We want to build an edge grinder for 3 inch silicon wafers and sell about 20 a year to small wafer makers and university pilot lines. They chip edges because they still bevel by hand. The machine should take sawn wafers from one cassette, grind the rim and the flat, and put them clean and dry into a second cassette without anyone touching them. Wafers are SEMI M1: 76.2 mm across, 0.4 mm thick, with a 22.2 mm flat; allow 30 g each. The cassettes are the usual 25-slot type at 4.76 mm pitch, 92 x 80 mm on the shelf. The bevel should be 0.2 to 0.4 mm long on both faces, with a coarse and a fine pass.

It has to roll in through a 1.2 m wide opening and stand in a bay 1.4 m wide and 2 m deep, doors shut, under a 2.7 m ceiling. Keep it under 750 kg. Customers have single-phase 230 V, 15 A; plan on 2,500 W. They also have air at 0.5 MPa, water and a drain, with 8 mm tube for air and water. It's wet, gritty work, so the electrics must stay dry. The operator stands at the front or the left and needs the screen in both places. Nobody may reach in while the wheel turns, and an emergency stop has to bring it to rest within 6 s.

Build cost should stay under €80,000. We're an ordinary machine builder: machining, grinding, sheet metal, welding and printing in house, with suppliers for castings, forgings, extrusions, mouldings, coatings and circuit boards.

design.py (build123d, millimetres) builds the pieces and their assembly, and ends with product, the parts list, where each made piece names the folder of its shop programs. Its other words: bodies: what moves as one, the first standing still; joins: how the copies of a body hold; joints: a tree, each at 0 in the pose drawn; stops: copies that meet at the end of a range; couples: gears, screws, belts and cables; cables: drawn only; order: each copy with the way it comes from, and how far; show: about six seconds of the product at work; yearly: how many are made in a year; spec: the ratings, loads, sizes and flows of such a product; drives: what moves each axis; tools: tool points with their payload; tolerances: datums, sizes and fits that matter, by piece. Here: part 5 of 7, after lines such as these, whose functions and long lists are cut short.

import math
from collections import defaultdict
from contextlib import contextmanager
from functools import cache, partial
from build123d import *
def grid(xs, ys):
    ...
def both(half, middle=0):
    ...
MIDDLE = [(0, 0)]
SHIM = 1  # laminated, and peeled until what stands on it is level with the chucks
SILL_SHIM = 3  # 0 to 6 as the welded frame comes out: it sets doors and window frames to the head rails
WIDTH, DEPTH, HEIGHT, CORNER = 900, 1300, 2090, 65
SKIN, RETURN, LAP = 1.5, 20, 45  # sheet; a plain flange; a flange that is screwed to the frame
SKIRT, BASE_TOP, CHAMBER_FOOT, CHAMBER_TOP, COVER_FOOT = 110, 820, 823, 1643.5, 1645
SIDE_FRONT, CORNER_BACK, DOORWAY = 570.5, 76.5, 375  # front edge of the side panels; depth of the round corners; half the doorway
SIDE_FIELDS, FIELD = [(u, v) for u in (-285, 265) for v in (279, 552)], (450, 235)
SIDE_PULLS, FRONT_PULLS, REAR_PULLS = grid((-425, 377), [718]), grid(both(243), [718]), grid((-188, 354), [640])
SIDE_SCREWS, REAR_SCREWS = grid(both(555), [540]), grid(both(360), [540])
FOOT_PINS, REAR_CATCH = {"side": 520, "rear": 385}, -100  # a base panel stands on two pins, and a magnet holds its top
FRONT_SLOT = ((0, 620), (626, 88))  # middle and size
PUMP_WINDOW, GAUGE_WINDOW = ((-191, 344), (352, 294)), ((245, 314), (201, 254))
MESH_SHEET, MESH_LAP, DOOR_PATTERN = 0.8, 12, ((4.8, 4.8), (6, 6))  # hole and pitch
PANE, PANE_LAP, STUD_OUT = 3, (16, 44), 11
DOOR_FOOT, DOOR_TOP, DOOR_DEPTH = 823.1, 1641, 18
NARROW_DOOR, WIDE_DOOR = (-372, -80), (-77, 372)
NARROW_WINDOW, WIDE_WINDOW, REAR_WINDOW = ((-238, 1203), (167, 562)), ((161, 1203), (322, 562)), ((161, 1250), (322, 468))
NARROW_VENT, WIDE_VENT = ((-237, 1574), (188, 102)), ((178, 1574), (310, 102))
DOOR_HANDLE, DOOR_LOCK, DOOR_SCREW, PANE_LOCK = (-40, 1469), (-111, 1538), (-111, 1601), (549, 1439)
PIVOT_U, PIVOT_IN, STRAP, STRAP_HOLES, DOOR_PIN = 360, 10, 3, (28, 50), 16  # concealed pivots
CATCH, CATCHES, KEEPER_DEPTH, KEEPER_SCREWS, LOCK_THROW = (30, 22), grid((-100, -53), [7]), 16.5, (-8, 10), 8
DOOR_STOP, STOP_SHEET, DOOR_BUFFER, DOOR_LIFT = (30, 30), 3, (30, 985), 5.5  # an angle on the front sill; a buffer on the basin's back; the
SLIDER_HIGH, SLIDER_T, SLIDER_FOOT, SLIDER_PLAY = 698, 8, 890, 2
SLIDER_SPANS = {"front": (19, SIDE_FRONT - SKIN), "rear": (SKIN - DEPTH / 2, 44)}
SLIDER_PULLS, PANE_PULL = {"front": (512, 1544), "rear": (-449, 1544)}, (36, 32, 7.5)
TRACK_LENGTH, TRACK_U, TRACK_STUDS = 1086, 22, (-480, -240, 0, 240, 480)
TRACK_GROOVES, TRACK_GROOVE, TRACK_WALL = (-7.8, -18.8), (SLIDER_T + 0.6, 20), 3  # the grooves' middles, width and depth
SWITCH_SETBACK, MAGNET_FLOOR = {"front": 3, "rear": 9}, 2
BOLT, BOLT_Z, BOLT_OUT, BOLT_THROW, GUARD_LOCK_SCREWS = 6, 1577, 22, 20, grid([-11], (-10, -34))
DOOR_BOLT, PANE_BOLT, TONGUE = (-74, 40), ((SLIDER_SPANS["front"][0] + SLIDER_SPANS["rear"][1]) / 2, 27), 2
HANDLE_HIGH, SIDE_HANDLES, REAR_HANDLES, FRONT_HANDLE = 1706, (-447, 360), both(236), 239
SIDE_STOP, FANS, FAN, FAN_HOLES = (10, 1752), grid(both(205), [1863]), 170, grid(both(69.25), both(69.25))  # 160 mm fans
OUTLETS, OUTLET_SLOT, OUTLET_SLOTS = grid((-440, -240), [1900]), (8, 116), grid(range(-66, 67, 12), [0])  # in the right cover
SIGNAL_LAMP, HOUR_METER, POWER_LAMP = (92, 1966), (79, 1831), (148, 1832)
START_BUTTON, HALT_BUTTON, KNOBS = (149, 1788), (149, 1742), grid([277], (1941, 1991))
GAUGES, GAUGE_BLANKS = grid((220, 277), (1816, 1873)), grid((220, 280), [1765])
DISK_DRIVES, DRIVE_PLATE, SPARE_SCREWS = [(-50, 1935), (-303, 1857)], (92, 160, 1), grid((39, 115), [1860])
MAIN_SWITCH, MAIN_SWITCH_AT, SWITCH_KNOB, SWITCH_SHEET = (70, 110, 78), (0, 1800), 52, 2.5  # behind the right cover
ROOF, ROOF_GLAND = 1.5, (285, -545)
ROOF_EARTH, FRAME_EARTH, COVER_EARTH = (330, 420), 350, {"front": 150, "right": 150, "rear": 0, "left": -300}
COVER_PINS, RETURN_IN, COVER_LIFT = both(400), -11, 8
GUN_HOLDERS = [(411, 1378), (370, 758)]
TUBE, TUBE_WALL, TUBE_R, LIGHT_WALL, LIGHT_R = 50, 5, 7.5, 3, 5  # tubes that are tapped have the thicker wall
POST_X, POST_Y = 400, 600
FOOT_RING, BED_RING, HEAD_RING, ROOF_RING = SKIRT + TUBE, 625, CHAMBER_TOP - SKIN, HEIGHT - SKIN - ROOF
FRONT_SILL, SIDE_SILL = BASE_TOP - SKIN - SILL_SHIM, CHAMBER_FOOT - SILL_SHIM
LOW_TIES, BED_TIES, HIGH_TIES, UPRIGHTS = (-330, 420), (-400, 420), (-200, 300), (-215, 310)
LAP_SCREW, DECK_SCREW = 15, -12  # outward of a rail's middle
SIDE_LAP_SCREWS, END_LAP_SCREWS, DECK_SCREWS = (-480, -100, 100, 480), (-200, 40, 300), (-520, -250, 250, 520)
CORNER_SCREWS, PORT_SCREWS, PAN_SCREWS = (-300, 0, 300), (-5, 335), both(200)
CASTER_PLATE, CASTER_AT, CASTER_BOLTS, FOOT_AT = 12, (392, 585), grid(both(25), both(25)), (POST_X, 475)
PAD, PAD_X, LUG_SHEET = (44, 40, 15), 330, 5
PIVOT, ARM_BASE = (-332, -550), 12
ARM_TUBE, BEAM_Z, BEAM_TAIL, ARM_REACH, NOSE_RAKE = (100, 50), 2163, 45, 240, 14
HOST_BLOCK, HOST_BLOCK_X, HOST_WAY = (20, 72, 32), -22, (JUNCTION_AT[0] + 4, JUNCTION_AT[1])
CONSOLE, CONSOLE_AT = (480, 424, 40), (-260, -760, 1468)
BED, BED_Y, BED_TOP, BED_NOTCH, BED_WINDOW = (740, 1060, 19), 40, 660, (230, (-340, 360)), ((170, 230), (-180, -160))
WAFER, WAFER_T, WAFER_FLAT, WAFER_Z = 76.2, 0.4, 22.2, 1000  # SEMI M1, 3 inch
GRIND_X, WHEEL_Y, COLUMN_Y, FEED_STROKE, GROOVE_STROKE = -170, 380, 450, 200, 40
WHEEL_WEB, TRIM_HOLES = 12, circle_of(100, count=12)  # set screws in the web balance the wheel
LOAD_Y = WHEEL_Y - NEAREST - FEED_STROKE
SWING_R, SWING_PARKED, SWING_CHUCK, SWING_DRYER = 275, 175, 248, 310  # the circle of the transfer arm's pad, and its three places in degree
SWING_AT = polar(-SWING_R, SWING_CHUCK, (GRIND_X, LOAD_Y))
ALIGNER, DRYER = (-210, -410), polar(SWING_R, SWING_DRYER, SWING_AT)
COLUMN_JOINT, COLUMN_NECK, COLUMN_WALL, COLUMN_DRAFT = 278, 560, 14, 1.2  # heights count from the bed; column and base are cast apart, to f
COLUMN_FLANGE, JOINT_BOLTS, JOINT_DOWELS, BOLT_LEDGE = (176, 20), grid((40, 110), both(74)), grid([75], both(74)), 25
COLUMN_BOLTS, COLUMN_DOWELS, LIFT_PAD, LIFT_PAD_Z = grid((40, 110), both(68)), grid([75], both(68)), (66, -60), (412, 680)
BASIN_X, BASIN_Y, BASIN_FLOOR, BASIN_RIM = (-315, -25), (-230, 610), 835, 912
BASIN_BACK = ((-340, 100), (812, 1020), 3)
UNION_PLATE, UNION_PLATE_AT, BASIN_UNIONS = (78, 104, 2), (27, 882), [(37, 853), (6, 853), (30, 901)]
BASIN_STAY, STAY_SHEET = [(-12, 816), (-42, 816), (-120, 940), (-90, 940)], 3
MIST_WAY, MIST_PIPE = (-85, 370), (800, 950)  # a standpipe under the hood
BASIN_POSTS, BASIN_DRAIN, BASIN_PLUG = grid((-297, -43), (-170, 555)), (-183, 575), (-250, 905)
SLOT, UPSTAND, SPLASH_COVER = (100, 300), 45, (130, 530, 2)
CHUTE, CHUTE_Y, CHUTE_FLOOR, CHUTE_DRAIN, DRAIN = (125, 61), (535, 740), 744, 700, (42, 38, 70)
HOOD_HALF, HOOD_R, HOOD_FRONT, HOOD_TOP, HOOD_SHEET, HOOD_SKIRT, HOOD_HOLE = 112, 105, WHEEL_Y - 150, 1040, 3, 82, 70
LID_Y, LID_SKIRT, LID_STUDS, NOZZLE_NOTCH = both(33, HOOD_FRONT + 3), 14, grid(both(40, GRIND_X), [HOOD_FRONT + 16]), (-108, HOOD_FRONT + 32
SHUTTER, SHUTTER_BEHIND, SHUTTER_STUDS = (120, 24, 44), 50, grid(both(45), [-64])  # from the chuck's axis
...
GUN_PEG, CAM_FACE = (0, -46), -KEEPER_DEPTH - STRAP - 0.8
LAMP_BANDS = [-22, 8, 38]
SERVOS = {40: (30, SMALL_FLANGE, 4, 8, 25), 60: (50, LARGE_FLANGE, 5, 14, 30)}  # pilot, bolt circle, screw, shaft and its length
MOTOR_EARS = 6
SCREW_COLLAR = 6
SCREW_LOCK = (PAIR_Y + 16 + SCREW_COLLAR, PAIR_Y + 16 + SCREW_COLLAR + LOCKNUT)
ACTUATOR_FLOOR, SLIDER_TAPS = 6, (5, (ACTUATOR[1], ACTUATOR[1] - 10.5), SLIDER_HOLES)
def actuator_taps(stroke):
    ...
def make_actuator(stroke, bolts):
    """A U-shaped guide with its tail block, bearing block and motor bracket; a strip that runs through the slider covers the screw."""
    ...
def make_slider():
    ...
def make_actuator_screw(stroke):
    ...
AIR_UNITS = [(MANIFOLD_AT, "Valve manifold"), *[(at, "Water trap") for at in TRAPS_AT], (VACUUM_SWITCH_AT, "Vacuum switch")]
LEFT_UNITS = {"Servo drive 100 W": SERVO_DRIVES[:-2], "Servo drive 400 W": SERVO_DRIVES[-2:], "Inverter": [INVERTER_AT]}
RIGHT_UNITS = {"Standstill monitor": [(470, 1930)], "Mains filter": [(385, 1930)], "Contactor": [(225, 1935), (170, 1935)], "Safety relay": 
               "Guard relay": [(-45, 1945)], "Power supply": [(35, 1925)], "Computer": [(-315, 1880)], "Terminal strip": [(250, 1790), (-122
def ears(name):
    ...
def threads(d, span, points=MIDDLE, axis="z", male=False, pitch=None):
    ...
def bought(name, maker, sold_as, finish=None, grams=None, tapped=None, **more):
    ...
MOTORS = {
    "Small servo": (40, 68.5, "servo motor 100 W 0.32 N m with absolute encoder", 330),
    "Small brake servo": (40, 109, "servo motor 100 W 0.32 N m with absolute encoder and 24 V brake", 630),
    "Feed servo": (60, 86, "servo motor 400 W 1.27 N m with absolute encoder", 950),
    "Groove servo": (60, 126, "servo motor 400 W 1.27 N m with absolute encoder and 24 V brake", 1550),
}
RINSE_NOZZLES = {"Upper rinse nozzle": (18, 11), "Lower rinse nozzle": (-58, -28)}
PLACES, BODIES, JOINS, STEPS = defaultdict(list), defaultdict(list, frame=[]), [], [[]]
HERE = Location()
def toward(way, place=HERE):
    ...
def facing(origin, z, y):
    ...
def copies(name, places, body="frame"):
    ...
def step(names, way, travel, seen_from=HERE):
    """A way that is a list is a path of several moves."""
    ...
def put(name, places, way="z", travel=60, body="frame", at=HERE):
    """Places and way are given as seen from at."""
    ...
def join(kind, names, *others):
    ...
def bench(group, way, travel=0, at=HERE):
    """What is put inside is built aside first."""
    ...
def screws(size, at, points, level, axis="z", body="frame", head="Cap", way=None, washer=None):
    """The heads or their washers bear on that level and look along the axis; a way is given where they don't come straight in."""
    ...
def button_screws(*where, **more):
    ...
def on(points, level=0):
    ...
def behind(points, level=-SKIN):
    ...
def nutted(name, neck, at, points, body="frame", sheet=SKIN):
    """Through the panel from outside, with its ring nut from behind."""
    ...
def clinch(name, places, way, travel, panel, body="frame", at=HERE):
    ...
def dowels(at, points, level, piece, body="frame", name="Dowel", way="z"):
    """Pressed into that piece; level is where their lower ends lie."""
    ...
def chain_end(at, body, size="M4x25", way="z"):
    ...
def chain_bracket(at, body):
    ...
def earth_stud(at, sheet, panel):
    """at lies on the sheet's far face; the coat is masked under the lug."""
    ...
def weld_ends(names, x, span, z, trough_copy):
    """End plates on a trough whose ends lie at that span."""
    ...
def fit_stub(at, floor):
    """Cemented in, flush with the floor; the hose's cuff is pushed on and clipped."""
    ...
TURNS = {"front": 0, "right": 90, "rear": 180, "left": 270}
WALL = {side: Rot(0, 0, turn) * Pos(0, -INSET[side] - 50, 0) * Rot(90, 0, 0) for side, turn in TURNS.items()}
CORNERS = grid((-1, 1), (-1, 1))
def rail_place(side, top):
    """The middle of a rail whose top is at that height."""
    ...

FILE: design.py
def fit_base():
    for x, y in CORNERS:
        caster = Pos(x * CASTER_AT[0], y * CASTER_AT[1], SKIRT - CASTER_PLATE) * Rot(0, 0, 90 + 90 * y)
        step(copies("Caster fork", caster) + copies("Caster wheel", caster * Pos(0, 20, -65.5) * Rot(0, 90, 0)), "-z", 30)
        screws("M6x12", caster, CASTER_BOLTS, -3, "-z")
    for k, (x, y) in enumerate(CORNERS, 1):
        pins = [(x * a, y * b) for side, (a, b) in PIN_SEATS.items() if side == "side" or y > 0]
        dowels(HERE, pins, SKIRT - 11, [f"Caster plate-{k}"], name="Key pin")
    feet = grid(both(FOOT_AT[0]), both(FOOT_AT[1]))
    put("Nut M16", behind(feet, SKIRT - CASTER_PLATE), "-z", 20)
    put("Levelling foot", on(feet, 6), "-z", 60)
    floor = FOOT_RING + PAN_SHEET
    with bench("floor pan", [(0, 0, 30), (0, -1300, 0)]):
        tray = put("Floor pan", Pos(0, 0, FOOT_RING))
        clinch("Pan stud", on(PUMP_STUDS + PLATE_STUDS, FOOT_RING), "-z", 20, tray)
        weld_ends(["Pan end"] * 2, 0, both(PAN[1] / 2), FOOT_RING, tray)
    screws("M5x10", HERE, grid(PAN_SCREWS, LOW_TIES), floor, way=[(0, 0, 100), (0, -1100, 0)], washer="Sealing")
    nutted("Pan drain", 22, Pos(0, 0, floor), [PAN_DRAIN], sheet=PAN_SHEET)
    put("Leak sensor", Pos(*LEAK_SENSOR_AT, floor), "z", 30)
    put("Pump mount", on(PUMP_STUDS, floor), "z", 30)
    put("Vacuum pump", Pos(*PUMP_AT, floor + PUMP_MOUNT), [(0, 0, 30), (0, -320, 0)])
    put("Lock nut M5", on(PUMP_STUDS, floor + PUMP_MOUNT + 4), "z", 12)
    plate = Pos(*AIR_PLATE_AT, floor) * Rot(90, 0, 0)
    with bench("air plate", [(0, 0, 30), (0, -320, 0)]):
        put("Air plate", HERE, at=plate)
        for at, name in AIR_UNITS:
            put(name, Pos(*at), at=plate)
            screws("M4x6", plate, shifted(ears(name), at), 2)
    with bench("regulator", [(0, 0, 30), (0, -220, 0)]):
        put("Regulator stand", Pos(*REGULATOR_AT, floor))
        back = facing((*REGULATOR_AT, floor + REGULATOR_HIGH), "-y", "z")
        put("Regulator", HERE, at=back)
        screws("M4x10", back, REGULATOR_SCREWS, -GAUGE_BRACKET_T, "-z")
    put("Lock nut M5", on(PLATE_STUDS, floor + AIR_SHEET), "z", 300)
    plates = WALL["rear"] * Pos(0, 0, -TUBE / 2)
    put("Duct plate", HERE, at=plates)
    button_screws("M5x10", plates, grid(PORT_SCREWS, [BED_RING - TUBE / 2]), PLATE_SHEET)
    with bench("port plate", "y", 60):
        put("Port plate", HERE, at=plates)
        nutted("Bulkhead union", 16, plates * Pos(0, 0, PORT_SHEET), PORTS, sheet=PORT_SHEET)
    button_screws("M5x10", plates, grid(PORT_SCREWS, [FOOT_RING - TUBE / 2]), PORT_SHEET)
    put("Bed shim", on(BED_BOLTS, BED_RING + PAD[2]), "z", 10)
    bed = put("Bed", Pos(0, 0, BED_TOP), "x", 850)
    screws("M10x30", HERE, BED_BOLTS, BED_TOP)
    dowels(HERE, BED_DOWELS, BED_TOP - 11, bed)
    chain_end(Pos(*FEED_CHAIN_AT, BED_TOP), "frame", "M4x30")


def bearing(size, place, way, fixed, turning, at):
    names = copies(f"Bearing {size} outer ring", at * place, fixed) + copies(f"Bearing {size} inner ring", at * place, turning)
    return step(names, way, 130, at)


def motor(name, at, fixed, turning, coupling=None):
    """The motor comes up its own axis into its pilot, and is screwed home; a coupling's name and place put that on its shaft first."""
    size = MOTORS[name][0] if name in MOTORS else 60
    _, bolts, d, _, _ = SERVOS[size]
    names = copies(name, at, fixed) + copies(name + " shaft", at, turning)
    if coupling:
        with bench(turning + " motor", "-z", 50, at):
            step(names[:], "-z", 40, at)
            names += join("clamp", step(copies(*coupling, turning), "z", 30, at), names[1])
    else:
        step(names, "-z", 40, at)
    screws({4: "M4x12", 5: "M5x14"}[d], at, bolts, -MOTOR_EARS, "-z", fixed)
    return names


DRIVES, COUPLES, JOINTS, STOPS = [], [], [], []


def joint(name, kind, on_body, moves, place, axis="z", **more):
    JOINTS.append({"name": name, "type": kind, "on": on_body, "moves": moves, "at": tuple(place.position), "axis": toward(axis, place), **more})


def screw_axis(name, span, fixed, at, way, servo, lead, between, rated, speed, brake):
    """A slide whose ball screw lies along the z of at, with the motor at its far end."""
    joint(name, "slide", fixed, name, Pos(at.position), way, range=span)
    joint(name + " screw", "hinge", fixed, name + " screw", at)
    sense = Vector(toward("z", at)).dot(Vector(toward(way)))
    COUPLES.append({"follows": name + " screw", "drive": name, "ratio": -sense * 360 / lead, "between": between, "unit": True})
    DRIVES.append({"joint": name, "by": servo, "rated": rated, "peak": 3 * rated, "speed": speed, "brake": brake})


def build_slide(name, at, middle, way, span, servo_name, speed):
    """Base, rails, ball screw and motor; middle is where the saddle stands."""
    turning, axis = name + " screw", at * Pos(0, 0, SLIDE_FLOOR + SCREW_HIGH) * Rot(-90, 0, 180)
    base = put("Slide base", HERE, at=at)
    pins = dowels(at, grid([0], END_STOPS[name]), 0, base, name="Stop pin")
    for y in LIMITS[name]:
        put("Limit sensor", Pos(LIMIT_X, y, SLIDE_FLOOR), "z", 50, at=at)
        screws("M3x10", at, shifted(LIMIT_SCREWS, (LIMIT_X, y)), SLIDE_FLOOR + 4)
    with bench(name + " ball screw", "z", 80, at):
        screw = step(copies("Ball screw", axis, turning) + copies("Ball nut", axis * Pos(0, 0, middle + NUT_Y[1]), name), "z", 40, axis)
        nut_block = put("Nut block", Pos(0, 0, middle + NUT_Y[0]), "-z", 320, name, axis)
        screws("M5x20", axis, NUT_BOLTS, middle + NUT_Y[1] + 10, "z", name)
        with bench(name + " thrust block", "z", 80, axis):
            housing = put("Thrust block", Pos(0, 0, THRUST_Y[1]) * Rot(0, 180, 0), at=axis)
            inner, outer = (bearing("7001", Pos(0, 0, PAIR_Y + z), "-z", "frame", turning, axis) for z in (8, 0))
            put("Thrust cover", Pos(0, 0, PAIR_Y - THRUST_COVER), "-z", 20, at=axis)
            screws("M4x12", axis, THRUST_SCREWS, PAIR_Y - THRUST_COVER, "-z")
        put("Screw collar", Pos(0, 0, SCREW_LOCK[0] - SCREW_COLLAR), "z", 50, turning, axis)
        put("Screw locknut", Pos(0, 0, SCREW_LOCK[0]), "z", 45, turning, axis)
        tail = bearing("6000", Pos(0, 0, TAIL_Y[1] - 8), "-z", "frame", turning, axis)
        join("press", [inner[1], outer[1], tail[1]], screw[0])
        join("press", [inner[0], outer[0]], *housing)
        join("press", tail[:1], *put("Tail block", Pos(0, 0, TAIL_Y[0]), "-z", 30, at=axis))
        coupling = join("clamp", put("Large coupling", Pos(0, 0, MOTOR_Y[1] - 15.5) * Rot(180, 0, 0), "z", 30, turning, axis), screw[0])
    put("Motor block", Pos(0, 0, MOTOR_Y[0]), "z", 40, at=axis)
    screws("M6x25", at, grid(both(EAR_X), EAR_SCREWS.values()), SLIDE_FLOOR + EAR)
    servo = motor(servo_name, axis * Pos(0, 0, MOTOR_Y[1]) * Rot(180, 0, 0), "frame", turning)
    join("clamp", coupling, servo[1])
    for x in both(RAIL_X):
        _, *blocks = step(copies("Guide rail", at * Pos(x, 0, SLIDE[2])) + copies("Guide block", [at * Pos(x, middle + y, SLIDE[2]) for y in both(50)], name), "z", 40, at)
        screws("M5x20", at, [(x, y) for y in RAIL_HOLES if y * middle < 0], SLIDE[2] + 9)
        screws("M5x20", at, [(x, y) for y in RAIL_HOLES if y * middle >= 0], SLIDE[2] + 9)
        STEPS[-1][-1]["aside"] = {block: toward((0, -math.copysign(195, middle), 0), at) for block in blocks}
    screw_axis(name, span, "frame", axis, way, servo, 5, screw, 1400, speed, name == "groove")
    tail_first = span if name == "groove" else span[::-1]
    STOPS.extend({"joint": name, "at": end, "between": [piece, pin]} for end, piece, pin in zip(tail_first, (nut_block[0], screw[1]), pins))


def fix_saddle(name, saddle):
    """The nut block is tightened last, at the thrust block, where the screw has set it."""
    screws("M5x20", saddle, BLOCK_SCREWS, SADDLE[2] - 6, body=name)
    screws("M6x25", saddle, NUT_BLOCK_BOLTS, SADDLE[2] - 7, body=name)


def build_cartridge(name, at, fixed, vacuum=True):
    """Shaft and bearings, back to back, in their housing. The locknut clamps both inner rings on the spacer; the front bearing locates the shaft,
    and a wave spring pushes the rear one's sliding outer ring. For vacuum, two lip seals shut off the port's annulus."""
    shaft = put("Spindle shaft" if vacuum else "Wheel shaft", HERE, body=name, at=at)
    if vacuum:
        join("press", put("V-ring", HERE, "-z", 90, name, at), *shaft)  # stretched on
    front = bearing("7004", Pos(0, 0, FRONT_BEARING), "-z", fixed, name, at)
    put("Bearing spacer", HERE, "-z", 70, name, at)
    if vacuum:
        with bench(name + " housing", "-z", 90, at):
            housing = put("Spindle housing", HERE, body=fixed, at=at)
            for level, way in ((SEAL_Z[0] + SEAL[1], "-z"), (SEAL_Z[1] - SEAL[1], "z")):
                join("press", put("Shaft seal", spots(MIDDLE, level, way), way, 70, fixed, at), *housing)
    else:
        housing = put("Wheel housing", HERE, "-z", 90, fixed, at)
    put("Wave spring", Pos(0, 0, SHOULDERS[0] - SPRING_ROOM / 2), "-z", 70, fixed, at)
    rear = bearing("7004", Pos(0, 0, REAR_BEARING), "-z", fixed, name, at)
    join("press", [front[1], rear[1]], *shaft)
    join("press", front[:1], *housing)
    put("Spindle locknut", behind(MIDDLE, REAR_BEARING), "-z", 60, name, at)
    joint(name, "hinge", fixed, name, at)
    return shaft, housing


def close_ports(at, body, holder, port, face, plug_y):
    """The fitting is bedded in thread sealant, and the plug shuts the way by which the coupling was tightened."""
    put("Air fitting", spots([port], face, "y"), "y", 22, body, at)
    join("press", put("Key plug", spots([KEY_WAY], plug_y, "y"), "y", 20, body, at), *holder)


def build_station(name, at, fixed, between, geared=False):
    """An upright cartridge with its servo, on a pedestal; between is the sheet under its flange, which is wet."""
    face, coupling_at = at * Pos(0, 0, -6), at * Pos(0, 0, 2.5)
    with bench(name + " spindle", [(0, 0, 135), (0, 0, 5)]):
        shaft, housing = build_cartridge(name, at, fixed)
        if between:
            put("O-ring", Pos(0, 0, O_RING_GAP / 2), "-z", 10, fixed, at)
        if geared:
            with bench("gearhead", "-z", 50):
                case, cup, hub = step(copies("Gearhead", face, fixed) + copies("Flexspline", face, name) + copies("Wave generator", face, name + " rotor"), "-z", 40)
                put("Small motor flange", at, "z", 40, fixed)
                coupling = join("clamp", put("Large coupling", coupling_at, "z", 30, name), cup)
            screws("M4x55", face, FLANGE_SCREWS, -GEARHEAD, "-z", fixed)
            servo = motor("Small servo", face * Pos(0, 0, -GEARHEAD), fixed, name + " rotor")
            join("clamp", [hub], servo[1])
            joint(name + " rotor", "hinge", fixed, name + " rotor", face)
            COUPLES.append({"follows": name + " rotor", "drive": name, "ratio": -50, "between": [hub, cup], "unit": True})
            DRIVES.append({"joint": name, "by": servo, "rated": 10, "peak": 11.5, "speed": 360})  # the drive limits the peak to what the shaft's end bears
        else:
            put("Small motor flange", at, "-z", 20, fixed)
            screws("M4x16", face, FLANGE_SCREWS, 0, "-z", fixed)
            *servo, coupling = motor("Small servo", face, fixed, name, ("Small coupling", coupling_at))
            coupling = [coupling]
            DRIVES.append({"joint": name, "by": servo, "rated": 0.32, "peak": 0.95, "speed": 18000 if name == "dryer" else 360})
        join("clamp", coupling, *shaft)
    screws("M5x25" if between == TANK_WALL else "M5x20", at, CARTRIDGE_BOLTS, 10, body=fixed, washer="Sealing" if between else None)
    close_ports(at, fixed, housing, (0, PORT_Z), 31.98, 23)
    chuck = put("Vacuum chuck" if geared else "Dryer chuck", Pos(0, 0, NOSE_Z), "z", 20, name, at)
    screws("M5x14", at, NOSE_SCREWS, NOSE_Z + CHUCK_T - 6, body=name)  # with thread locker
    return chuck


FEED_SADDLE = FEED_SLIDE * Pos(0, FEED_STROKE / 2, SADDLE_Z)
CHUCK_SPINDLE = Pos(GRIND_X, LOAD_Y, WAFER_Z - CHUCK_T - NOSE_Z)
WHEEL_SPINDLE = Pos(GRIND_X, WHEEL_Y, BRACKET_Z + 10) * Rot(180, 0, 0)
UPSIDE_DOWN = Rot(180, 0, 0)


def fit_feed():
    with bench("feed slide", [(0, 0, 200), (-420, 0, 0)]):
        build_slide("feed", FEED_SLIDE, FEED_STROKE / 2, "y", FEED_SPAN, "Feed servo", 100)
    screws("M8x35", FEED_SLIDE, SLIDE_BOLTS, SLIDE_FLOOR, way=[(0, 0, 250)])
    with bench("feed saddle", "z", 60):
        saddle = put("Feed saddle", FEED_SADDLE, body="feed")
        dowels(FEED_SADDLE, SADDLE_DOWELS, -6, saddle, "feed", way="-z")
        dowels(FEED_SADDLE, PEDESTAL_DOWELS, 9, saddle, "feed")
    fix_saddle("feed", FEED_SADDLE)
    chain_bracket(FEED_SADDLE * Pos(CHAIN_FOOT, 0, SADDLE[2]), "feed")
    top = Pos(GRIND_X, LOAD_Y, BED_TOP + SADDLE_Z + SADDLE[2])
    put("Chuck pedestal", top, body="feed")
    screws("M6x25", top, PEDESTAL_BOLTS, 10, body="feed")
    put("Basin post", on(BASIN_POSTS, BED_TOP), travel=200)
    with bench("basin", [(0, 0, 80), (0, 900, 0)]):
        basin, back = put("Basin", Pos(0, 0, BASIN_FLOOR)), Pos(0, BASIN_Y[1], 0) * Rot(90, 0, 0)
        weld_ends(["Basin front"], sum(BASIN_X) / 2, [BASIN_Y[0] + SKIN], BASIN_FLOOR, basin)
        back, outer = join("weld", put("Basin back", back, "y", 30), *basin), back * Pos(0, 0, -STAY_SHEET)
        join("weld", put("Basin stay", outer, "y", 30), *back)
        put("Union plate", Pos(0, BASIN_Y[1] + UNION_PLATE[2], 0) * Rot(90, 0, 0), "y", 30)
        nutted("Bulkhead union", 16, facing((0, BASIN_Y[1] + UNION_PLATE[2], 0), "y", "z"), [(-x, z) for x, z in BASIN_UNIONS], sheet=UNION_PLATE[2] + BASIN_BACK[2])
        mist = join("weld", put("Mist pipe", Pos(*MIST_WAY), "z", 170), *basin)
        join("clamp", put("Hose cuff", Pos(*MIST_WAY, MIST_PIPE[0] - 2), "-z", 30), *mist)
        kerbs = [join("weld", put("Upstand", Pos(*SLOT_AT, BASIN_FLOOR + SKIN) * Rot(0, 0, turn)), *basin)[0] for turn in (0, 180)]
        join("weld", kerbs[:1], kerbs[1])
        chute = join("weld", put("Chute", Pos(BASIN_DRAIN[0], 0, CHUTE_FLOOR), "-z"), *basin)
        weld_ends(["Chute back", "Chute end"], BASIN_DRAIN[0], (CHUTE_Y[0] + SKIN, CHUTE_Y[1] - SKIN), CHUTE_FLOOR, chute)
        join("weld", put("Drain pipe", Pos(BASIN_DRAIN[0], CHUTE_DRAIN, CHUTE_FLOOR), "-z"), *chute)
        nutted("Basin plug", 22, Pos(BASIN_PLUG[0], BASIN_Y[1], BASIN_PLUG[1]) * Rot(-90, 0, 0), MIDDLE, sheet=BASIN_BACK[2])
        put("Door buffer", spots([DOOR_BUFFER], BASIN_Y[1], "y"), "y", 20)
        put("Lock nut M5", spots([DOOR_BUFFER], BASIN_Y[1] - BASIN_BACK[2], "-y"), "-y", 15)
    screws("M8x16", HERE, BASIN_POSTS, BASIN_FLOOR + SKIN, way=[(0, 0, 220)], washer="Sealing")
    with bench("splash cover", "z", 150):
        cover = put("Splash cover", CHUCK_SPINDLE, body="feed")
        clinch("Stainless stud", on(SHUTTER_STUDS, -SPLASH_COVER[2]), "-z", 15, cover, "feed", CHUCK_SPINDLE)
        put("Tube grommet", Pos(*TUBE_HOLE), "z", 10, "feed", CHUCK_SPINDLE)

def fit_column():
    saddle = GROOVE_SLIDE * Pos(0, GROOVE_SADDLE, SADDLE_Z)
    foot = Pos(*COLUMN_AT, BED_TOP)
    with bench("column", "z", HEIGHT - BED_TOP):
        dowels(foot, JOINT_DOWELS, COLUMN_JOINT - 10, put("Column base", foot))
        column = put("Column", foot, "z", 20)
        screws("M10x35", foot, JOINT_BOLTS, COLUMN_JOINT + COLUMN_FLANGE[1])
        dowels(GROOVE_SLIDE, SLIDE_DOWELS, -10, column)
    screws("M10x35", foot, COLUMN_BOLTS, -BED[2], "-z", way=[(0, 0, -180)])
    with bench("water valve", "z", 60):
        valve = STANDS["valve"] * facing((0, 0, STAND_Z - BED_TOP), "-y", "z")
        put("Unit stand", STANDS["valve"])
        put("Water valve", HERE, at=valve)
        screws("M4x6", valve, STAND_SCREWS, 2)
    screws("M6x18", STANDS["valve"], GAUGE_BRACKET_BOLTS, GAUGE_BRACKET_T)
    with bench("groove slide", "-x", 520):
        build_slide("groove", GROOVE_SLIDE, GROOVE_SADDLE, "z", both(GROOVE_STROKE / 2), "Groove servo", 20)
    screws("M8x35", GROOVE_SLIDE, SLIDE_BOLTS, SLIDE_FLOOR)
    with bench("groove saddle", "-x", 420):
        plate = put("Groove saddle", saddle, body="groove")
        dowels(saddle, SADDLE_DOWELS, -6, plate, "groove", way="-z")
        dowels(saddle, grid(BRACKET_DOWELS, [BRACKET_Y]), 10, plate, "groove")
    fix_saddle("groove", saddle)
    bracket = put("Spindle bracket", Pos(GRIND_X, WHEEL_Y, BRACKET_Z), "-x", 30, "groove")
    screws("M6x40", saddle, BRACKET_SCREWS, SADDLE[2] + BRACKET_FOOT, body="groove")
    with bench("hood", [(0, -260, 0), (0, 0, 150)]):
        hood = put("Wheel hood", Pos(0, 0, HOOD_TOP))
        join("weld", put("Hood skirt", Pos(GRIND_X, WHEEL_Y, HOOD_TOP - HOOD_SHEET), "-z", 20), *hood)
        clinch("Stainless stud", on(LID_STUDS, HOOD_TOP - HOOD_SHEET), "-z", 15, hood)
        put("Hood wiper", Pos(GRIND_X, WHEEL_Y, HOOD_TOP), "z", 10)
    screws("M5x10", HERE, HOOD_SLIDE_SCREWS, HOOD_TOP - HOOD_SHEET, "-z")
    with bench("wheel spindle", [(0, 0, 110), (-350, 0, 0)]):
        shaft, _ = build_cartridge("wheel", WHEEL_SPINDLE, "groove", vacuum=False)
    put("Large motor flange", HERE, "-z", 20, "groove", WHEEL_SPINDLE)
    screws("M5x35", WHEEL_SPINDLE, CARTRIDGE_BOLTS, MOTOR_FACE, "-z", "groove")
    *servo, coupling = motor("Wheel motor", WHEEL_SPINDLE * Pos(0, 0, MOTOR_FACE), "groove", "wheel", ("Large coupling", WHEEL_SPINDLE * Pos(0, 0, 2.5)))
    join("clamp", [coupling], *shaft)
    DRIVES.append({"joint": "wheel", "by": servo, "rated": 1.2, "peak": 2.4, "speed": 36000})
    close_ports(WHEEL_SPINDLE, "groove", bracket, PURGE_PORT, BRACKET[0] / 2, BRACKET[0] / 2 - 8)
    put("Way cover", Pos(0, 0, SADDLE[2] + WAY_COVER[2]), "y", 240, "groove", saddle)
    screws("M4x10", saddle, WAY_COVER_SCREWS, SADDLE[2] + WAY_COVER[2], body="groove")
    with bench("shutter", "z", 180):
        glazing = CHUCK_SPINDLE * facing((0, -SHUTTER_BEHIND - SKIN, 0), "-y", "z")
        put("Shutter", CHUCK_SPINDLE, body="feed")
        put("Shutter pane", HERE, "z", 30, "feed", glazing)
        screws("M4x12", glazing, SHUTTER_SCREWS, -SKIN, "-z", "feed")
        put("Stainless flange nut M4", on(SHUTTER_SCREWS, PANE), "z", 12, "feed", glazing)
    put("Stainless flange nut M4", on(SHUTTER_STUDS, SKIN), "z", 12, "feed", CHUCK_SPINDLE)


def fit_wheel():
    """As it is changed: with the lid off and the feed drawn back, the wheel drops off its taper, comes forward and is lifted out over the chuck."""
    with bench("balanced wheel", [(0, 0, TAPER_LONG + 1), (0, 198, 0), (0, 0, -24), (0, 57, 0), (0, 0, -150)], at=WHEEL_SPINDLE):
        put("Grinding wheel", Pos(0, 0, NOSE_Z), body="wheel", at=WHEEL_SPINDLE)
        put("Trim screw", on(TRIM_HOLES[::4], NOSE_Z + WHEEL_WEB), "z", 20, "wheel", WHEEL_SPINDLE)  # with thread locker
    screws("M5x20", WHEEL_SPINDLE, NOSE_SCREWS, NOSE_Z + WHEEL_WEB, body="wheel", way=[(0, 0, 30), (0, 230, 0), (0, 0, -150)], washer="Lock")
    with bench("hood lid", [(0, 0, 9), (0, -45, 0), (0, 0, 80)]):
        put("Hood lid", Pos(0, 0, HOOD_TOP + SKIN))
        for name, post in zip(NOZZLES, NOZZLE_POSTS):
            put(name, Pos(*post, HOOD_TOP) * Rot(0, 0, -90 - JET_SWING) * UPSIDE_DOWN, "-z", 25)
        put("Nut M8", on(NOZZLE_POSTS, HOOD_TOP + SKIN), "z", 20)  # each nozzle is swung onto the nip, and then clamped
        put("Needle valve", on(NOZZLE_POSTS, HOOD_TOP + NEEDLE_FOOT), "z", 15)
    put("Knurled nut", on(LID_STUDS, HOOD_TOP + SKIN), "z", 15)


def fit_stations():
    for name, at, sheet in (("aligner", ALIGNER, 0), ("dryer", DRYER, TANK_WALL)):
        foot = Pos(*at, BED_TOP)
        put("Station pedestal", foot)
        screws("M6x25", foot, PEDESTAL_BOLTS, 10)
        top = foot * Pos(0, 0, TALL_PEDESTAL)
        if sheet:
            with bench("tank", "z", 60):
                floor = put("Tank floor", top)
                join("glue", put("Tank wall", top * Pos(0, 0, sheet)), *floor)
                put("Sealing washer M8", on(RINSE_PORTS, sheet), "z", 10, at=top)
                for nozzle, port, turn in zip(RINSE_NOZZLES, RINSE_PORTS, RINSE_TURNS):
                    put(nozzle, Pos(*port, sheet + 1) * Rot(0, 0, turn + 90), "z", 30, at=top)
                put("Nut M8", behind(RINSE_PORTS, 0), "-z", 20, at=top)
                join("press", put("Tube seal", Pos(*TUBE_PORT, sheet), "z", 10, at=top), *floor)
                fit_stub(top * Pos(*DRAIN_PORT, sheet), floor)
        build_station(name, top * Pos(0, 0, sheet), "frame", sheet)
    bracket = Pos(*GAUGE_BRACKET_AT, BED_TOP) * Rot(0, 0, 180)
    with bench("micrometer", [(-15, 0, 0), (0, 0, 420)]):
        put("Gauge bracket", bracket)
        put("Laser micrometer", Pos(MICROMETER_AT[0], ALIGNER[1], MICROMETER_AT[1]), "y")
        screws("M4x10", HERE, shifted(MICROMETER_SCREWS, MICROMETER_AT), GAUGE_BRACKET_AT[1] - GAUGE_BRACKET_T, "-y")
    screws("M6x18", bracket, GAUGE_BRACKET_BOLTS, GAUGE_BRACKET_T)


def fit_splash_ring():
    middle, top = Pos(DRYER[0], DRYER[1] + CYLINDER_Y, STAND_Z), Pos(*DRYER, RING_TOP)
    with bench("ring cylinder", [(0, 30, 0), (0, 0, 220)]):
        put("Unit stand", STANDS["ring"])
        cylinder = step(copies("Ring cylinder", middle) + copies("Ring rods", middle, "ring"), "-y", 30)
        screws("M4x25", middle, STAND_SCREWS, -CYLINDER[1] / 2, "-y")
    screws("M6x18", STANDS["ring"], GAUGE_BRACKET_BOLTS, GAUGE_BRACKET_T)
    with bench("splash ring", "z", 140):
        join("glue", put("Tank lid", top, body="ring"), *put("Splash ring", top, "-z", 20, "ring"))
    screws("M4x10", top, shifted(RING_SCREWS, (0, CYLINDER_Y)), TANK_WALL, body="ring")
    joint("ring", "slide", "frame", "ring", middle, range=(0, RING_LIFT))
    STOPS.extend({"joint": "ring", "at": end, "between": cylinder[::-1]} for end in (0, RING_LIFT))
    DRIVES.append({"joint": "ring", "by": cylinder, "rated": 80, "peak": 110, "speed": 150})


def actuator(name, span, fixed, slider, way, bolts, servo_name, speed, shimmed=False):
    """A bought screw actuator with its servo. slider is its place under the slider as it stands, and bolts count from there."""
    stroke, title = span[1] - span[0], name.capitalize()
    stands = -span[0] if Vector(toward("y", slider)).dot(Vector(toward(way))) > 0 else span[1]
    at, sold_as = slider * Pos(0, -stands, 0), f"stainless ball screw actuator 60 x 42 with cover strip, lead 10, stroke {stroke}"
    bought(title + " actuator", partial(make_actuator, stroke, [stands + b for b in bolts]), sold_as, "black anodised aluminium", round(2.6 * (stroke + 160)), threads(*actuator_taps(stroke)))
    bought(title + " slider", make_slider, sold_as, "stainless steel", 350, threads(*SLIDER_TAPS))
    bought(title + " screw", partial(make_actuator_screw, stroke), sold_as, "stainless steel", round(0.8 * (stroke + 130)))
    axis, turning, end = at * Pos(0, 0, ACTUATOR_AXIS) * Rot(-90, 0, 0), name + " screw", stroke + ACTUATOR_HEAD
    if shimmed:  # a weldment is no datum
        put("Actuator shim", on(grid(both(15), bolts), -SHIM), "z", 10, at=slider)
    with bench(name + " actuator", "z", 60, at):
        _, carriage, screw = step(copies(title + " actuator", at, fixed) + copies(title + " slider", slider, name) + copies(title + " screw", axis, turning), "z", 60, at)
        coupling = join("clamp", put("Small coupling", Pos(0, 0, end - 8.5) * UPSIDE_DOWN, "z", 50, turning, axis), screw)
        servo = motor(servo_name, axis * Pos(0, 0, end) * Rot(180, 0, 180), fixed, turning)
        join("clamp", coupling, servo[1])
    screws("M5x14", slider, grid(both(15), bolts), ACTUATOR_FLOOR, body=fixed, way=[(0, 0, 51)])
    screw_axis(name, span, fixed, axis, way, servo, 10, [screw, carriage], 180, speed, "brake" in servo_name)


def rotary(name, fixed, flange, turn, span):
    """A rotary actuator, screwed into its pilot from behind. Gives the place of its output's face, turned as it stands."""
    parts = step(copies("Rotary actuator", flange, fixed) + copies("Rotary output", flange * Rot(0, 0, turn), name), "-z", 80, flange)
    screws("M3x10", flange, ROTARY_BOLTS, -ROTARY_FLANGE[1], "-z", fixed, way=[(0, 0, -80)])
    joint(name, "hinge", fixed, name, Pos(flange.position), range=span)
    DRIVES.append({"joint": name, "by": parts, "rated": 2, "peak": 4.8, "speed": 360})
    return flange * Rot(0, 0, turn) * Pos(0, 0, ROTARY_OUTPUT[1])


SWING, SWING_HEAD = Pos(*SWING_AT) * Rot(0, 0, SWING_PARKED), Pos(*SWING_AT, HEAD_FOOT)


def fit_transfer_arm():
    slider = facing((PAD_SLIDER[0], COLUMN_Y + LIFT_PAD[1], PAD_SLIDER[1]), "-y", "-z")
    actuator("pad", PAD_LIFT, "frame", slider, "z", PAD_LIFT_BOLTS, "Small brake servo", 200)
    JOINTS[-2]["after"] = {"swing": SWING_CHUCK - SWING_PARKED + 15}  # parked, the arm stands over the hood
    plate, blade = SWING_HEAD * facing((0, HEAD_BACK, 0), "-y", "z"), SWING * Pos(0, 0, PAD_Z)
    with bench("swing head", "-y", 120):
        put("Swing head", SWING_HEAD, body="pad")
        put("Head plate", HERE, "-z", 20, "pad", plate)
        screws("M5x14", plate, HEAD_SCREWS, 5.5 - HEAD_PLATE, "-z", "pad")
        hub = rotary("swing", "pad", SWING_HEAD * Pos(0, 0, ROTARY_PILOT[1]) * UPSIDE_DOWN, -SWING_PARKED, (0, SWING_DRYER - SWING_PARKED + 5))
        put("Head cap", Pos(0, 0, HEAD[1]), "z", 20, "pad", SWING_HEAD)
        screws("M4x20", SWING_HEAD, HEAD_CAP_SCREWS, HEAD[1] + HEAD_CAP, body="pad")
    screws("M5x18", slider, SLIDER_HOLES, ACTUATOR[1] + HEAD_PLATE, body="pad")
    with bench("transfer arm", [(0, 0, -5), (0, -30, 0)]):
        put("Transfer arm", SWING * facing((0, CRANK_T / 2, 0), "-y", "z"), body="swing")
        leaves = [put(name, Pos(0, 0, sum(BLADE_T[:k])), "-z", 20, "swing", blade)[0] for k, name in ((2, "Blade back"), (1, "Blade core"), (0, "Blade sole"))]
        join("glue", leaves[::2], leaves[1])
        join("glue", put("Suction lip", Pos(SWING_R, 0, -SUCTION_LIP[2]), "-z", 10, "swing", blade), leaves[2])
        button_screws("M3x8", blade, BLADE_SCREWS, 0, "-z", "swing")
        put("Air elbow", facing((CRANK_LEG[0], 0, LEG_PORT), "-x", "z"), "-x", 8, "swing", SWING)
    screws("M4x55", hub, OUTPUT_BOLTS, CRANK_HUB[1] - CRANK_HUB[0], body="swing")


def fit_handler():
    foot, slider, deck = Pos(*MAST_AT, BED_TOP), facing((HANDLER[0], LIFT_BACK, LIFT_SLIDER_Z), "-y", "-z"), Pos(*HANDLER, HANDLER_TOP)
    saddle = Pos(*HANDLER, LIFT_SLIDER_Z)
    chain_end(facing((POST_X - TUBE / 2, LIFT_CHAIN_Y, BED_RING - TUBE / 2), "-x", "z"), "frame", "M4x30", [(0, 0, 40), (0, 260, 0)])
    with bench("handler lift", [(0, 0, 20), (12, 0, 0), (0, 0, 610), (440, 0, 0)]):
        join("weld", put("Handler mast", Pos(*MAST_AT)), *put("Mast foot", foot, "y"))
        actuator("lift", HANDLER_LIFT, "frame", slider, "z", [LIFT_SLIDER_Z - z for z in MAST_BOLTS], "Small brake servo", 200, shimmed=True)
        put("Drum saddle", saddle, "-y", 30, "lift")
        screws("M5x18", saddle, SLIDER_HOLES, DRUM_SADDLE[1] - 10, "-y", "lift")
        chain_bracket(saddle * facing((DRUM_SADDLE[0] / 2, LIFT_CHAIN_ROOT, 0), "x", "z"), "lift")
    screws("M8x25", foot, MAST_FOOT_BOLTS, MAST_FOOT[2])
    put("Handler drum", Pos(*HANDLER), [(0, -2, 0), (0, 0, 420)], body="lift")
    screws("M6x18", saddle, DRUM_SCREWS, math.sqrt((DRUM / 2 - DRUM_WALL) ** 2 - 5**2), "-y", "lift", way=[(0, -DRUM - 30, 0)])
    with bench("handler deck", "z", 60):
        put("Handler deck", deck, body="lift")
        face = rotary("shoulder", "lift", deck * Pos(0, 0, -ROTARY_PILOT[1]), HANDLER_POSE[0], HANDLER_RANGES["shoulder"])
    for turn in DECK_TURNS:
        button_screws("M5x12", deck * Rot(0, 0, turn), [(0, DECK_SCREW_Z)], DECK[0] / 2, "x", "lift", way=[(20, 0, 0), (0, 0, 70)])
    for body, onward, before, after in zip(("shoulder", "elbow"), ("elbow", "wrist"), HANDLER_POSE, HANDLER_POSE[1:]):
        lid = face * Pos(0, 0, LINK_HIGH)
        put("Handler link", face, "z", 20, body)
        screws("M4x12", face, OUTPUT_BOLTS, LINK_FLOOR, body=body, way=[(0, 0, 65)])
        with bench(onward, "z", 50):
            put("Link lid", lid, body=body)
            face = rotary(onward, body, lid * Pos(LINK, 0, 0), after - before, HANDLER_RANGES[onward])
        screws("M3x10", lid, LINK_SCREWS, LID_SEAT, body=body)
    with bench("fork post", "z", 30):
        put("Fork post", face, body="wrist")
        put("Air fitting", behind(MIDDLE, FORK_RECESS), "-z", 15, "wrist", face)
    with bench("fork", "z", 20):
        leaves = [put(name, Pos(0, 0, FORK_POST + sum(BLADE_T[:k])), "z", 20, "wrist", face)[0] for k, name in enumerate(("Fork sole", "Fork core", "Fork face"))]
        join("glue", leaves[::2], leaves[1])
    screws("M4x55", face, OUTPUT_BOLTS, FORK_POST + sum(BLADE_T), body="wrist")


def fit_shelves():
    for k, top in enumerate(SHELF_TOPS, 1):
        cleat, shelf = Pos(*CLEAT_AT, top - SHELF_T), Pos(*CASSETTE_AT, top)
        put("Shelf cleat", cleat, "-x", 20)
        screws("M5x10", cleat, CLEAT_SCREWS, -CLEAT_SHEET, "-x")
        with bench(f"shelf {k}", "z", 30):
            dowels(shelf, KEY_PINS, KEY_PIN - 16, put("Cassette shelf", shelf), name="Key pin")
            put("Cassette sensor", Pos(0, H_BAR_Y, -0.5), "-z", 25, at=shelf)
            put("Nut M8", behind([(0, H_BAR_Y)], -SHELF_T), "-z", 20, at=shelf)
            put("Cassette guide", [HERE, Rot(0, 0, 180)], "z", 20, at=shelf)
            screws("M4x20", shelf, NEST_SCREWS, GUIDE_T)
        screws("M5x12", cleat, SHELF_SCREWS, SHELF_T)


def fit_controls():
    with bench("control floor", "x", 900):
        floor = put("Control floor", Pos(0, 0, HEAD_RING))
        clinch("Stud", on(SWITCH_STUDS, HEAD_RING), "-z", 15, floor)
    left, right = facing((BACKPLATE_X, 0, 0), "-x", "z"), facing((BACKPLATE_X + BACKPLATE_SHEET, 0, 0), "x", "z")
    with bench("backplate", "-x", 800):
        plate = put("Backplate", left)
        posts, level = shifted(BOARD_HOLES, BOARD_AT), BOARD_POST - BACKPLATE_SHEET
        clinch("Board standoff", on(posts, -BACKPLATE_SHEET), "-z", 20, plate, at=right)
        put("Interface board", Pos(*BOARD_AT, level), at=right)
        button_screws("M3x6", right, posts, level + BOARD[2])
        earth_stud(right * Pos(*EARTH_AT, -BACKPLATE_SHEET), BACKPLATE_SHEET, plate)
        for face, sign, units in ((left, -1, LEFT_UNITS), (right, 1, RIGHT_UNITS)):
            for name, points in units.items():
                points = [(sign * y, z) for y, z in points]
                put(name, on(points), at=face)
                screws("M4x6", face, [p for at in points for p in shifted(ears(name), at)], 2)
    for x in both(POST_X + DECK_SCREW):
        button_screws("M5x10", HERE, grid([x], DECK_SCREWS), HEAD_RING + FLOOR_SHEET)
    feet = grid([BACKPLATE_X + BACKPLATE_LAP], HIGH_TIES)
    screws("M5x12", HERE, feet, BACKPLATE_V[0] + BACKPLATE_SHEET)
    screws("M5x10", HERE, feet, BACKPLATE_V[1] - BACKPLATE_SHEET, "-z")
    with bench("main switch", [(0, 0, 15), (150, 0, 0)]):
        put("Switch bracket", Pos(0, 0, BACKPLATE_V[0]))
        switch = facing((SWITCH_FACE, *MAIN_SWITCH_AT), "x", "z")
        put("Main switch", HERE, at=switch)
        screws("M4x6", switch, SWITCH_EARS, 2)
    put("Flange nut M4", on(SWITCH_STUDS, BACKPLATE_V[0] + SWITCH_SHEET), "z", 12)
    put("Earth lug", behind([(FRAME_EARTH, HIGH_TIES[1])], BACKPLATE_V[1]), "-z", 15)
    screws("M4x8", HERE, [(FRAME_EARTH, HIGH_TIES[1])], BACKPLATE_V[1] - 1, "-z", washer="Lock")


def fit_mesh(name, at, points, panel, body="frame"):
    join("weld", put(name, on(points, -SKIN - MESH_SHEET), "-z", 30, body, at), *panel)  # spot welds


def fit_pane(name, at, where, panel, body="frame"):
    studs = shifted(pane_studs(where[1]), where[0])
    clinch("Stud", behind(studs, 0), "z", 15, panel, body, at)
    put(name, Pos(*where[0], -SKIN - PANE), "-z", 30, body, at)
    put("Flange nut M4", behind(studs, -SKIN - PANE), "-z", 10, body, at)


def fit_pulls(at, points):
    put("Recessed pull", on(points), "z", 25, at=at)
    put("Nut M4", behind([p for middle in points for p in shifted(PULL_STUDS, middle)]), "-z", 10, at=at)


def fit_handles(at, us):
    put("Cover handle", on(grid(us, [HANDLE_HIGH])), at=at)
    screws("M5x8", at, handle_screws(us), -SKIN, "-z")


def fit_lock(case, part, place, body, moving):
    """A lock stays where its key leaves it."""
    pair = step(copies(case, place, body) + copies(part, place, moving), "z", 35, place)
    button_screws("M3x6", place, LOCK_SCREWS, -SKIN, "-z", body)
    kind, travel = ("slide", LOCK_THROW) if case == "Pane lock" else ("hinge", 90)
    joint(moving, kind, body, moving, place, range=(0, travel), holds_by=pair)
    STOPS.extend({"joint": moving, "at": end, "between": pair} for end in (0, travel))


def fit_guard_lock(side, place):
    """Under the head rail; place is its face as seen on that wall. It gives the joint's value when unlocked, and the bolt's way there."""
    name, at = side + " guard lock", WALL[side] * place
    pair = step(copies("Guard lock", at) + copies("Guard bolt", at, name), "-y", 30, at)
    screws("M4x30", at, GUARD_LOCK_SCREWS, -9, "-y")
    joint(name, "slide", "frame", name, at, "-z", range=(0, BOLT_THROW), holds_by=pair)
    STOPS.extend({"joint": name, "at": end, "between": pair} for end in (0, BOLT_THROW))
    return {name: BOLT_THROW}, {pair[1]: toward((0, 0, -BOLT_THROW), at)}


def fit_holder(where):
    put("Gun holder", Pos(*where), at=WALL["rear"])
    button_screws("M4x10", WALL["rear"], shifted(HOLDER_TAPS[2], where), -SKIN, "-z")


def fit_stop(at, where, body="frame"):
    put("Stop collar", Pos(*where), "z", 10, body, at)
    return nutted("Stop button", 22, at, [where], body)


def lap_screws(side, us, level, size="M5x10", way=None):
    button_screws(size, rail_place(side, TUBE / 2), grid(us, [-LAP_SCREW]), level, way=way)


def sill_shims(side, us, level):
    put("Sill shim", on(grid(us, [-LAP_SCREW]), level), "z", 10, at=rail_place(side, TUBE / 2))


def hand(side, points):
    """The right side mirrors the left."""
    return [(u if side == "left" else -u, v) for u, v in points]

def fit_chamber_sides():
    for (x, y), turn in zip(CORNERS, (180, 90, 270, 0)):
        end = "Front" if y < 0 else "Rear"
        join("glue", put(end + " corner filler", Pos(x * POST_X, y * POST_Y, HEAD_RING) * Rot(0, 0, turn), (x, 0, 0), 80), f"{end} post-{1 if x < 0 else 2}")
    for x in (-1, 1):
        put("Corner cover", Pos(x * WIDTH / 2, -DEPTH / 2, CORNER_MIDDLE) * Rot(0, 90 + 90 * x, 0), (x, 0, 0), 100)
        button_screws("M5x10", HERE, [(x * POST_X, CORNER_MIDDLE + v) for v in CORNER_SCREWS], CORNER_BACK - DEPTH / 2, "y")
    for side, s in (("left", 1), ("right", -1)):
        at, lock, under_rail = WALL[side], side + " pane lock", rail_place(side, HEAD_RING) * Pos(0, 0, -TUBE / 2)
        for where in hand(side, PANE_SWITCHES):
            put("Pane switch", Pos(*where), "-z", 20, at=under_rail)
            screws("M4x10", under_rail, shifted(SWITCH_SCREWS, where), -4, "-z")
        unlocked, _ = fit_guard_lock(side, Pos(s * PANE_BOLT[0], BOLT_Z, -PANE_BOLT[1]))
        sill_shims(side, SIDE_LAP_SCREWS, SIDE_SILL)
        with bench(side + " window", "z", 120, at):
            frame = put(side.capitalize() + " window frame", at)
            clinch("Stud", behind(hand(side, TRACK_STUD_POINTS), 0), "z", 15, frame, at=at)
            clinch("Stud", spots(grid(COVER_PINS, [RETURN_IN]), CHAMBER_TOP - SKIN, "y"), "-y", 15, frame, at=at)
            fit_lock("Pane lock", "Lock plunger", at * Pos(*hand(side, [PANE_LOCK])[0]), "frame", lock)
            with bench(side + " panes", "-z", 80, at):
                put("Pane track", Pos(s * TRACK_U, TRACK_LEVELS[0]), at=at)
                panes, pulls = [], []
                for (end, pull), depth in zip(SLIDER_PULLS.items(), TRACK_GROOVES):
                    body, place, pull = f"{side} {end} pane", at * Pos(0, 0, depth), hand(side, [pull])
                    panes += put(end.capitalize() + " sliding pane", Rot(0, 90 - 90 * s, 0), "y", 30, body, place)
                    pulls += put("Pane pull", on(pull, SLIDER_T / 2), "z", 10, body, place)
                    put("Pane magnet", behind(pull, -SLIDER_T / 2), "-z", 10, body, place)
                    button_screws("M3x16", place, pull, -SLIDER_T / 2 - MAGNET_FLOOR, "-z", body)
                put("Pane track", Pos(s * TRACK_U, TRACK_LEVELS[1]) * Rot(0, 0, 180), "y", 30, at=at)
            put("Nut M4", behind(hand(side, TRACK_STUD_POINTS), TRACK_LEG), "-z", 10, at=at)
            if side == "left":
                fit_holder(GUN_HOLDERS[0])
        lap_screws(side, SIDE_LAP_SCREWS, CHAMBER_FOOT + SKIN, "M5x12", [(0, 0, 16), (0, 55, 0), (0, 0, 300)])
        lap_screws(side, SIDE_LAP_SCREWS, CHAMBER_TOP)
        travel = SLIDER_SPANS["front"][0] - SLIDER_PULLS["rear"][0] - PANE_PULL[0] / 2
        for end, way, glazing, after in (("front", "y", panes[0], {**unlocked, lock: LOCK_THROW}), ("rear", "-y", panes[1], unlocked)):
            body = f"{side} {end} pane"
            joint(body, "slide", "frame", body, Pos((at * Pos(0, SLIDER_FOOT + SLIDER_HIGH / 2)).position), way, range=(0, travel), after=after)
            STOPS.extend([{"joint": body, "at": 0, "between": [glazing, frame[0]]}, {"joint": body, "at": travel, "between": [panes[0], pulls[1]]}])


@contextmanager
def base_panel(side, catch_u):
    """It is stood on its pins, leaning out, and swung in onto its magnet."""
    at, rail = WALL[side], rail_place(side, BED_RING)
    catch = put("Panel catch", spots([(catch_u, 0)], -TUBE / 2, "-y"), "-y", 20, at=rail)
    screws("M4x12", rail, shifted(CATCH_HOLES, (catch_u, 0)), -TUBE / 2 - 6, "-y")
    with bench(side + " base panel", [(0, 7, 0), (0, 0, 200)], at=at):
        panel = put(side.capitalize() + " base panel", at)
        yield panel
    STEPS[-1][-1]["turn"] = {"at": tuple((at * Pos(0, SKIRT)).position), "axis": toward("x", at), "angle": 4}
    join("magnet", catch, *panel)


def fit_base_panels():
    at = WALL["front"]
    sill_shims("front", END_LAP_SCREWS, FRONT_SILL)
    with bench("front base panel", "z", 120, at):
        panel = put("Front base panel", at)
        fit_mesh("Slot mesh", at, [FRONT_SLOT[0]], panel)
        fit_pane("Pump pane", at, PUMP_WINDOW, panel)
        fit_pane("Gauge pane", at, GAUGE_WINDOW, panel)
        fit_pulls(at, FRONT_PULLS)
    put("Door stop", at, "z", 20)
    lap_screws("front", STOP_SCREWS, BASE_TOP + STOP_SHEET, "M5x16", [(0, 0, 50), (0, -120, 0)])
    lap_screws("front", END_LAP_SCREWS[2:], BASE_TOP, "M5x12")
    for side in ("left", "right"):
        at = WALL[side]
        with base_panel(side, 0) as panel:
            fit_mesh("Side mesh", at, hand(side, SIDE_FIELDS), panel)
            fit_pulls(at, hand(side, SIDE_PULLS))
        button_screws("M5x8", at, SIDE_SCREWS, 0)
    at = WALL["rear"]
    with base_panel("rear", REAR_CATCH):
        fit_pulls(at, REAR_PULLS)
        fit_holder(GUN_HOLDERS[1])
    button_screws("M5x8", at, REAR_SCREWS, 0)


def fit_doors():
    for side in ("front", "rear"):
        at, head = WALL[side], rail_place(side, HEAD_RING)
        catches = put("Door catch", spots(CATCHES, -TUBE / 2, "-y"), "-y", 20, at=head)
        screws("M4x12", head, CATCH_SCREWS, -TUBE / 2 - 6, "-y")
        unlocked, bolt_back = fit_guard_lock(side, Pos(DOOR_BOLT[0], BOLT_Z, -DOOR_BOLT[1]) * Rot(0, -90, 0))
        latch = side + " latch"
        narrow_first = {**unlocked, latch: 90, **({"console": 90} if side == "front" else {})}
        for catch, s, kind in zip(catches[::-1], (1, -1), ("wide", "narrow")):
            body = f"{side} {kind} door"
            pivot = Rot(0, 0, TURNS[side]) * Pos(s * PIVOT_U, PIVOT_IN - DEPTH / 2, 0)

            def strap(level, size):
                with bench(f"{body} strap at {level:g}", "z", 10):
                    lug = put("Pivot strap", Pos(0, 0, level), at=pivot)
                    join("press", put("Door pin", Pos(0, 0, level + STRAP / 2), "z", 15, at=pivot), *lug)
                button_screws(size, pivot, grid([0], STRAP_HOLES), level + STRAP, way=[(0, 0, 25), (0, -120, 0)])

            after = narrow_first if kind == "narrow" else {**narrow_first, f"{side} narrow door": 45}
            put("Sill shim", on(grid([0], STRAP_HOLES), FRONT_SILL), "z", 10, at=pivot)
            strap(FRONT_SILL + SILL_SHIM, "M5x16")
            put("Door washer", Pos(0, 0, FRONT_SILL + SILL_SHIM + STRAP), "z", 12, at=pivot)
            with bench(body, [(0, DOOR_LIFT, 0), (0, 0, 60)], at=at):
                name, vent, glass, where = {
                    "narrow": ("Narrow door", NARROW_VENT, "Narrow pane", NARROW_WINDOW),
                    "wide": ("Wide door", WIDE_VENT, "Wide pane", WIDE_WINDOW) if side == "front" else ("Rear door", WIDE_VENT, "Rear pane", REAR_WINDOW)}[kind]
                door = put(name, at, body=body)
                fit_mesh(kind.capitalize() + " mesh", at, [vent[0]], door, body)
                if kind == "wide":
                    join("weld", put("Door lip" if side == "front" else "Rear door lip", HERE, "-z", 30, body, at), *door)
                    put("Door handle", Pos(*DOOR_HANDLE) * Rot(0, 0, 90), "z", 20, body, at)
                    screws("M5x8", at, DOOR_HANDLE_SCREWS, -SKIN, "-z", body)
                else:
                    place = at * Pos(*DOOR_LOCK)
                    join("weld", put("Lock tongue", Pos(NARROW_DOOR[1] - SKIN - TONGUE, BOLT_Z) * Rot(0, 90, 0), "-z", 30, body, at), *door)  # spot welds
                    join("weld", put("Door stile", HERE, "-z", 60, body, at), *door)
                    button_screws("M4x8", at, [DOOR_SCREW], 0, body=body)
                    put("Nut M4", behind([DOOR_SCREW]), "-z", 20, body, at)
                    fit_lock("Door latch", "Latch rotor", place, body, latch)
                    put("Latch cam", Pos(0, 0, CAM_FACE), "-z", 15, latch, place)
                    put("Lock nut M5", behind(MIDDLE, CAM_FACE - 4), "-z", 10, latch, place)
                fit_pane(glass, at, where, door, body)
            if kind == "narrow":
                STEPS[-1][-1]["aside"] = bolt_back
                across, inward = {"front": (46, 22), "rear": (246, 70)}[side]
                to_slot = [(0, 70, 0), (across, 0, 0), (0, inward, 0), (0, 0, 200)]  # down through the control floor
                put("Latch keeper", Pos(DOOR_LOCK[0], 0, -TUBE / 2), [(-30, 0, 0), *to_slot], at=head)
                button_screws("M5x10", head, grid([DOOR_LOCK[0]], KEEPER_SCREWS), -TUBE / 2 - STRAP, "-z", way=[(0, 0, -40), *to_slot])
            strap(HEAD_RING, "M5x10")
            swing, beside = (116.4, f"Corner cover-{1 if s < 0 else 2}") if side == "front" else (112.6, ("Right" if s < 0 else "Left") + " window frame-1")
            joint(body, "hinge", "frame", body, pivot * Pos(0, 0, DOOR_FOOT), (0, 0, s), range=(0, swing), holds_by="hand", after=after)
            STOPS.extend([{"joint": body, "at": 0, "between": [door[0], catch]}, {"joint": body, "at": swing, "between": [door[0], beside]}])


def seal_floor():
    """With the doors hung and the cables drawn, the control enclosure is shut off from the wet chamber."""
    for name, (at, _) in FLOOR_SLOTS.items():
        put(name + " cable seal", Pos(*at, HEAD_RING), "z", 10)
    for side in ("front", "rear"):
        put("Floor strip", Pos(0, 0, TUBE / 2), [(0, 0, 20), (0, -120, 0)], at=rail_place(side, HEAD_RING))
        lap_screws(side, END_LAP_SCREWS, HEAD_RING + FLOOR_SHEET)


LIFT_OFF = [(0, COVER_LIFT, 0), (0, 0, 200)]


def hang_cover(side):
    cover = put(side.capitalize() + " cover", WALL[side])
    earth_stud(WALL[side] * spots([(COVER_EARTH[side], RETURN_IN)], COVER_FOOT, "y")[0] * Rot(0, 0, 90), SKIN, cover)
    return cover


def fit_filters(at, points):
    for where in points:
        step(copies("Fan guard", at * Pos(*where)) + copies("Filter mat", at * Pos(*where)), "z", 20, at)
        button_screws("M4x20", at, shifted(FAN_HOLES, where), 11)


def fit_covers():
    """A cover is lifted by its handles off the pins under it, once the screws along its top are out."""
    top = ROOF_RING + ROOF
    with bench("roof", "z", 60):
        roof = put("Roof", Pos(0, 0, ROOF_RING))
        earth_stud(behind([ROOF_EARTH], top)[0], ROOF, roof)
        nutted("Roof gland", 22, Pos(0, 0, top), [ROOF_GLAND], sheet=ROOF)
        put("Roof grommet", on(shifted([HOST_WAY], PIVOT), top), "z", 15)
    button_screws("M5x10", HERE, [p for p in DECK_POINTS if p not in ARM_BASE_BOLTS], top)
    at = WALL["front"]
    with bench("front cover", LIFT_OFF, at=at):
        cover = hang_cover("front")
        join("weld", put("Drive plate", Pos(*DISK_DRIVES[0]), "z", 10, at=at), *cover)  # spot welds
        fit_handles(at, [FRONT_HANDLE])
        step(copies("Signal lamp", at * Pos(*SIGNAL_LAMP)) + copies("Signal lens", [at * Pos(*SIGNAL_LAMP) * Pos(0, v) for v in LAMP_BANDS]), "z", 20, at)
        screws("M4x10", at, shifted(LAMP_TAPS[2], SIGNAL_LAMP), -SKIN, "-z")
        put("Gauge blank", on(GAUGE_BLANKS), at=at)
        button_screws("M4x8", at, SPARE_SCREWS, 0)
        put("Nut M4", behind(GAUGE_BLANKS + SPARE_SCREWS), "-z", 10, at=at)
        for name, where in (("Power lamp", POWER_LAMP), ("Start button", START_BUTTON), ("Halt button", HALT_BUTTON)):
            nutted(name, 22, at, [where])
        nutted("Knob", 16, at, KNOBS)
        for name, points in (("Hour meter", [HOUR_METER]), ("Pressure display", GAUGES), ("Disk drive", DISK_DRIVES)):
            join("snap", put(name, on(points), "z", 150, at=at), *cover)
    lap_screws("front", END_LAP_SCREWS, HEIGHT)
    for side, handles, laps in (("left", SIDE_HANDLES, LEFT_COVER_SCREWS), ("right", [-u for u in SIDE_HANDLES], SIDE_LAP_SCREWS)):
        with bench(side + " cover", LIFT_OFF, at=WALL[side]):
            hang_cover(side)
            fit_handles(WALL[side], handles)
            if side == "left":
                fit_stop(WALL[side], SIDE_STOP)
            else:
                fit_filters(WALL[side], OUTLETS)
                put("Nut M4", behind([p for where in OUTLETS for p in shifted(FAN_HOLES, where)]), "-z", 12, at=WALL[side])
        lap_screws(side, laps, HEIGHT)
    at = WALL["rear"]
    with bench("rear cover", LIFT_OFF, at=at):
        hang_cover("rear")
        fit_handles(at, REAR_HANDLES)
        put("Fan", on(FANS, -SKIN), "-z", 50, at=at)
        fit_filters(at, FANS)
    lap_screws("rear", END_LAP_SCREWS, HEIGHT)


ARM = Pos(*PIVOT, BEAM_Z)
CONSOLE_FRONT = facing(CONSOLE_AT, "-y", "z")
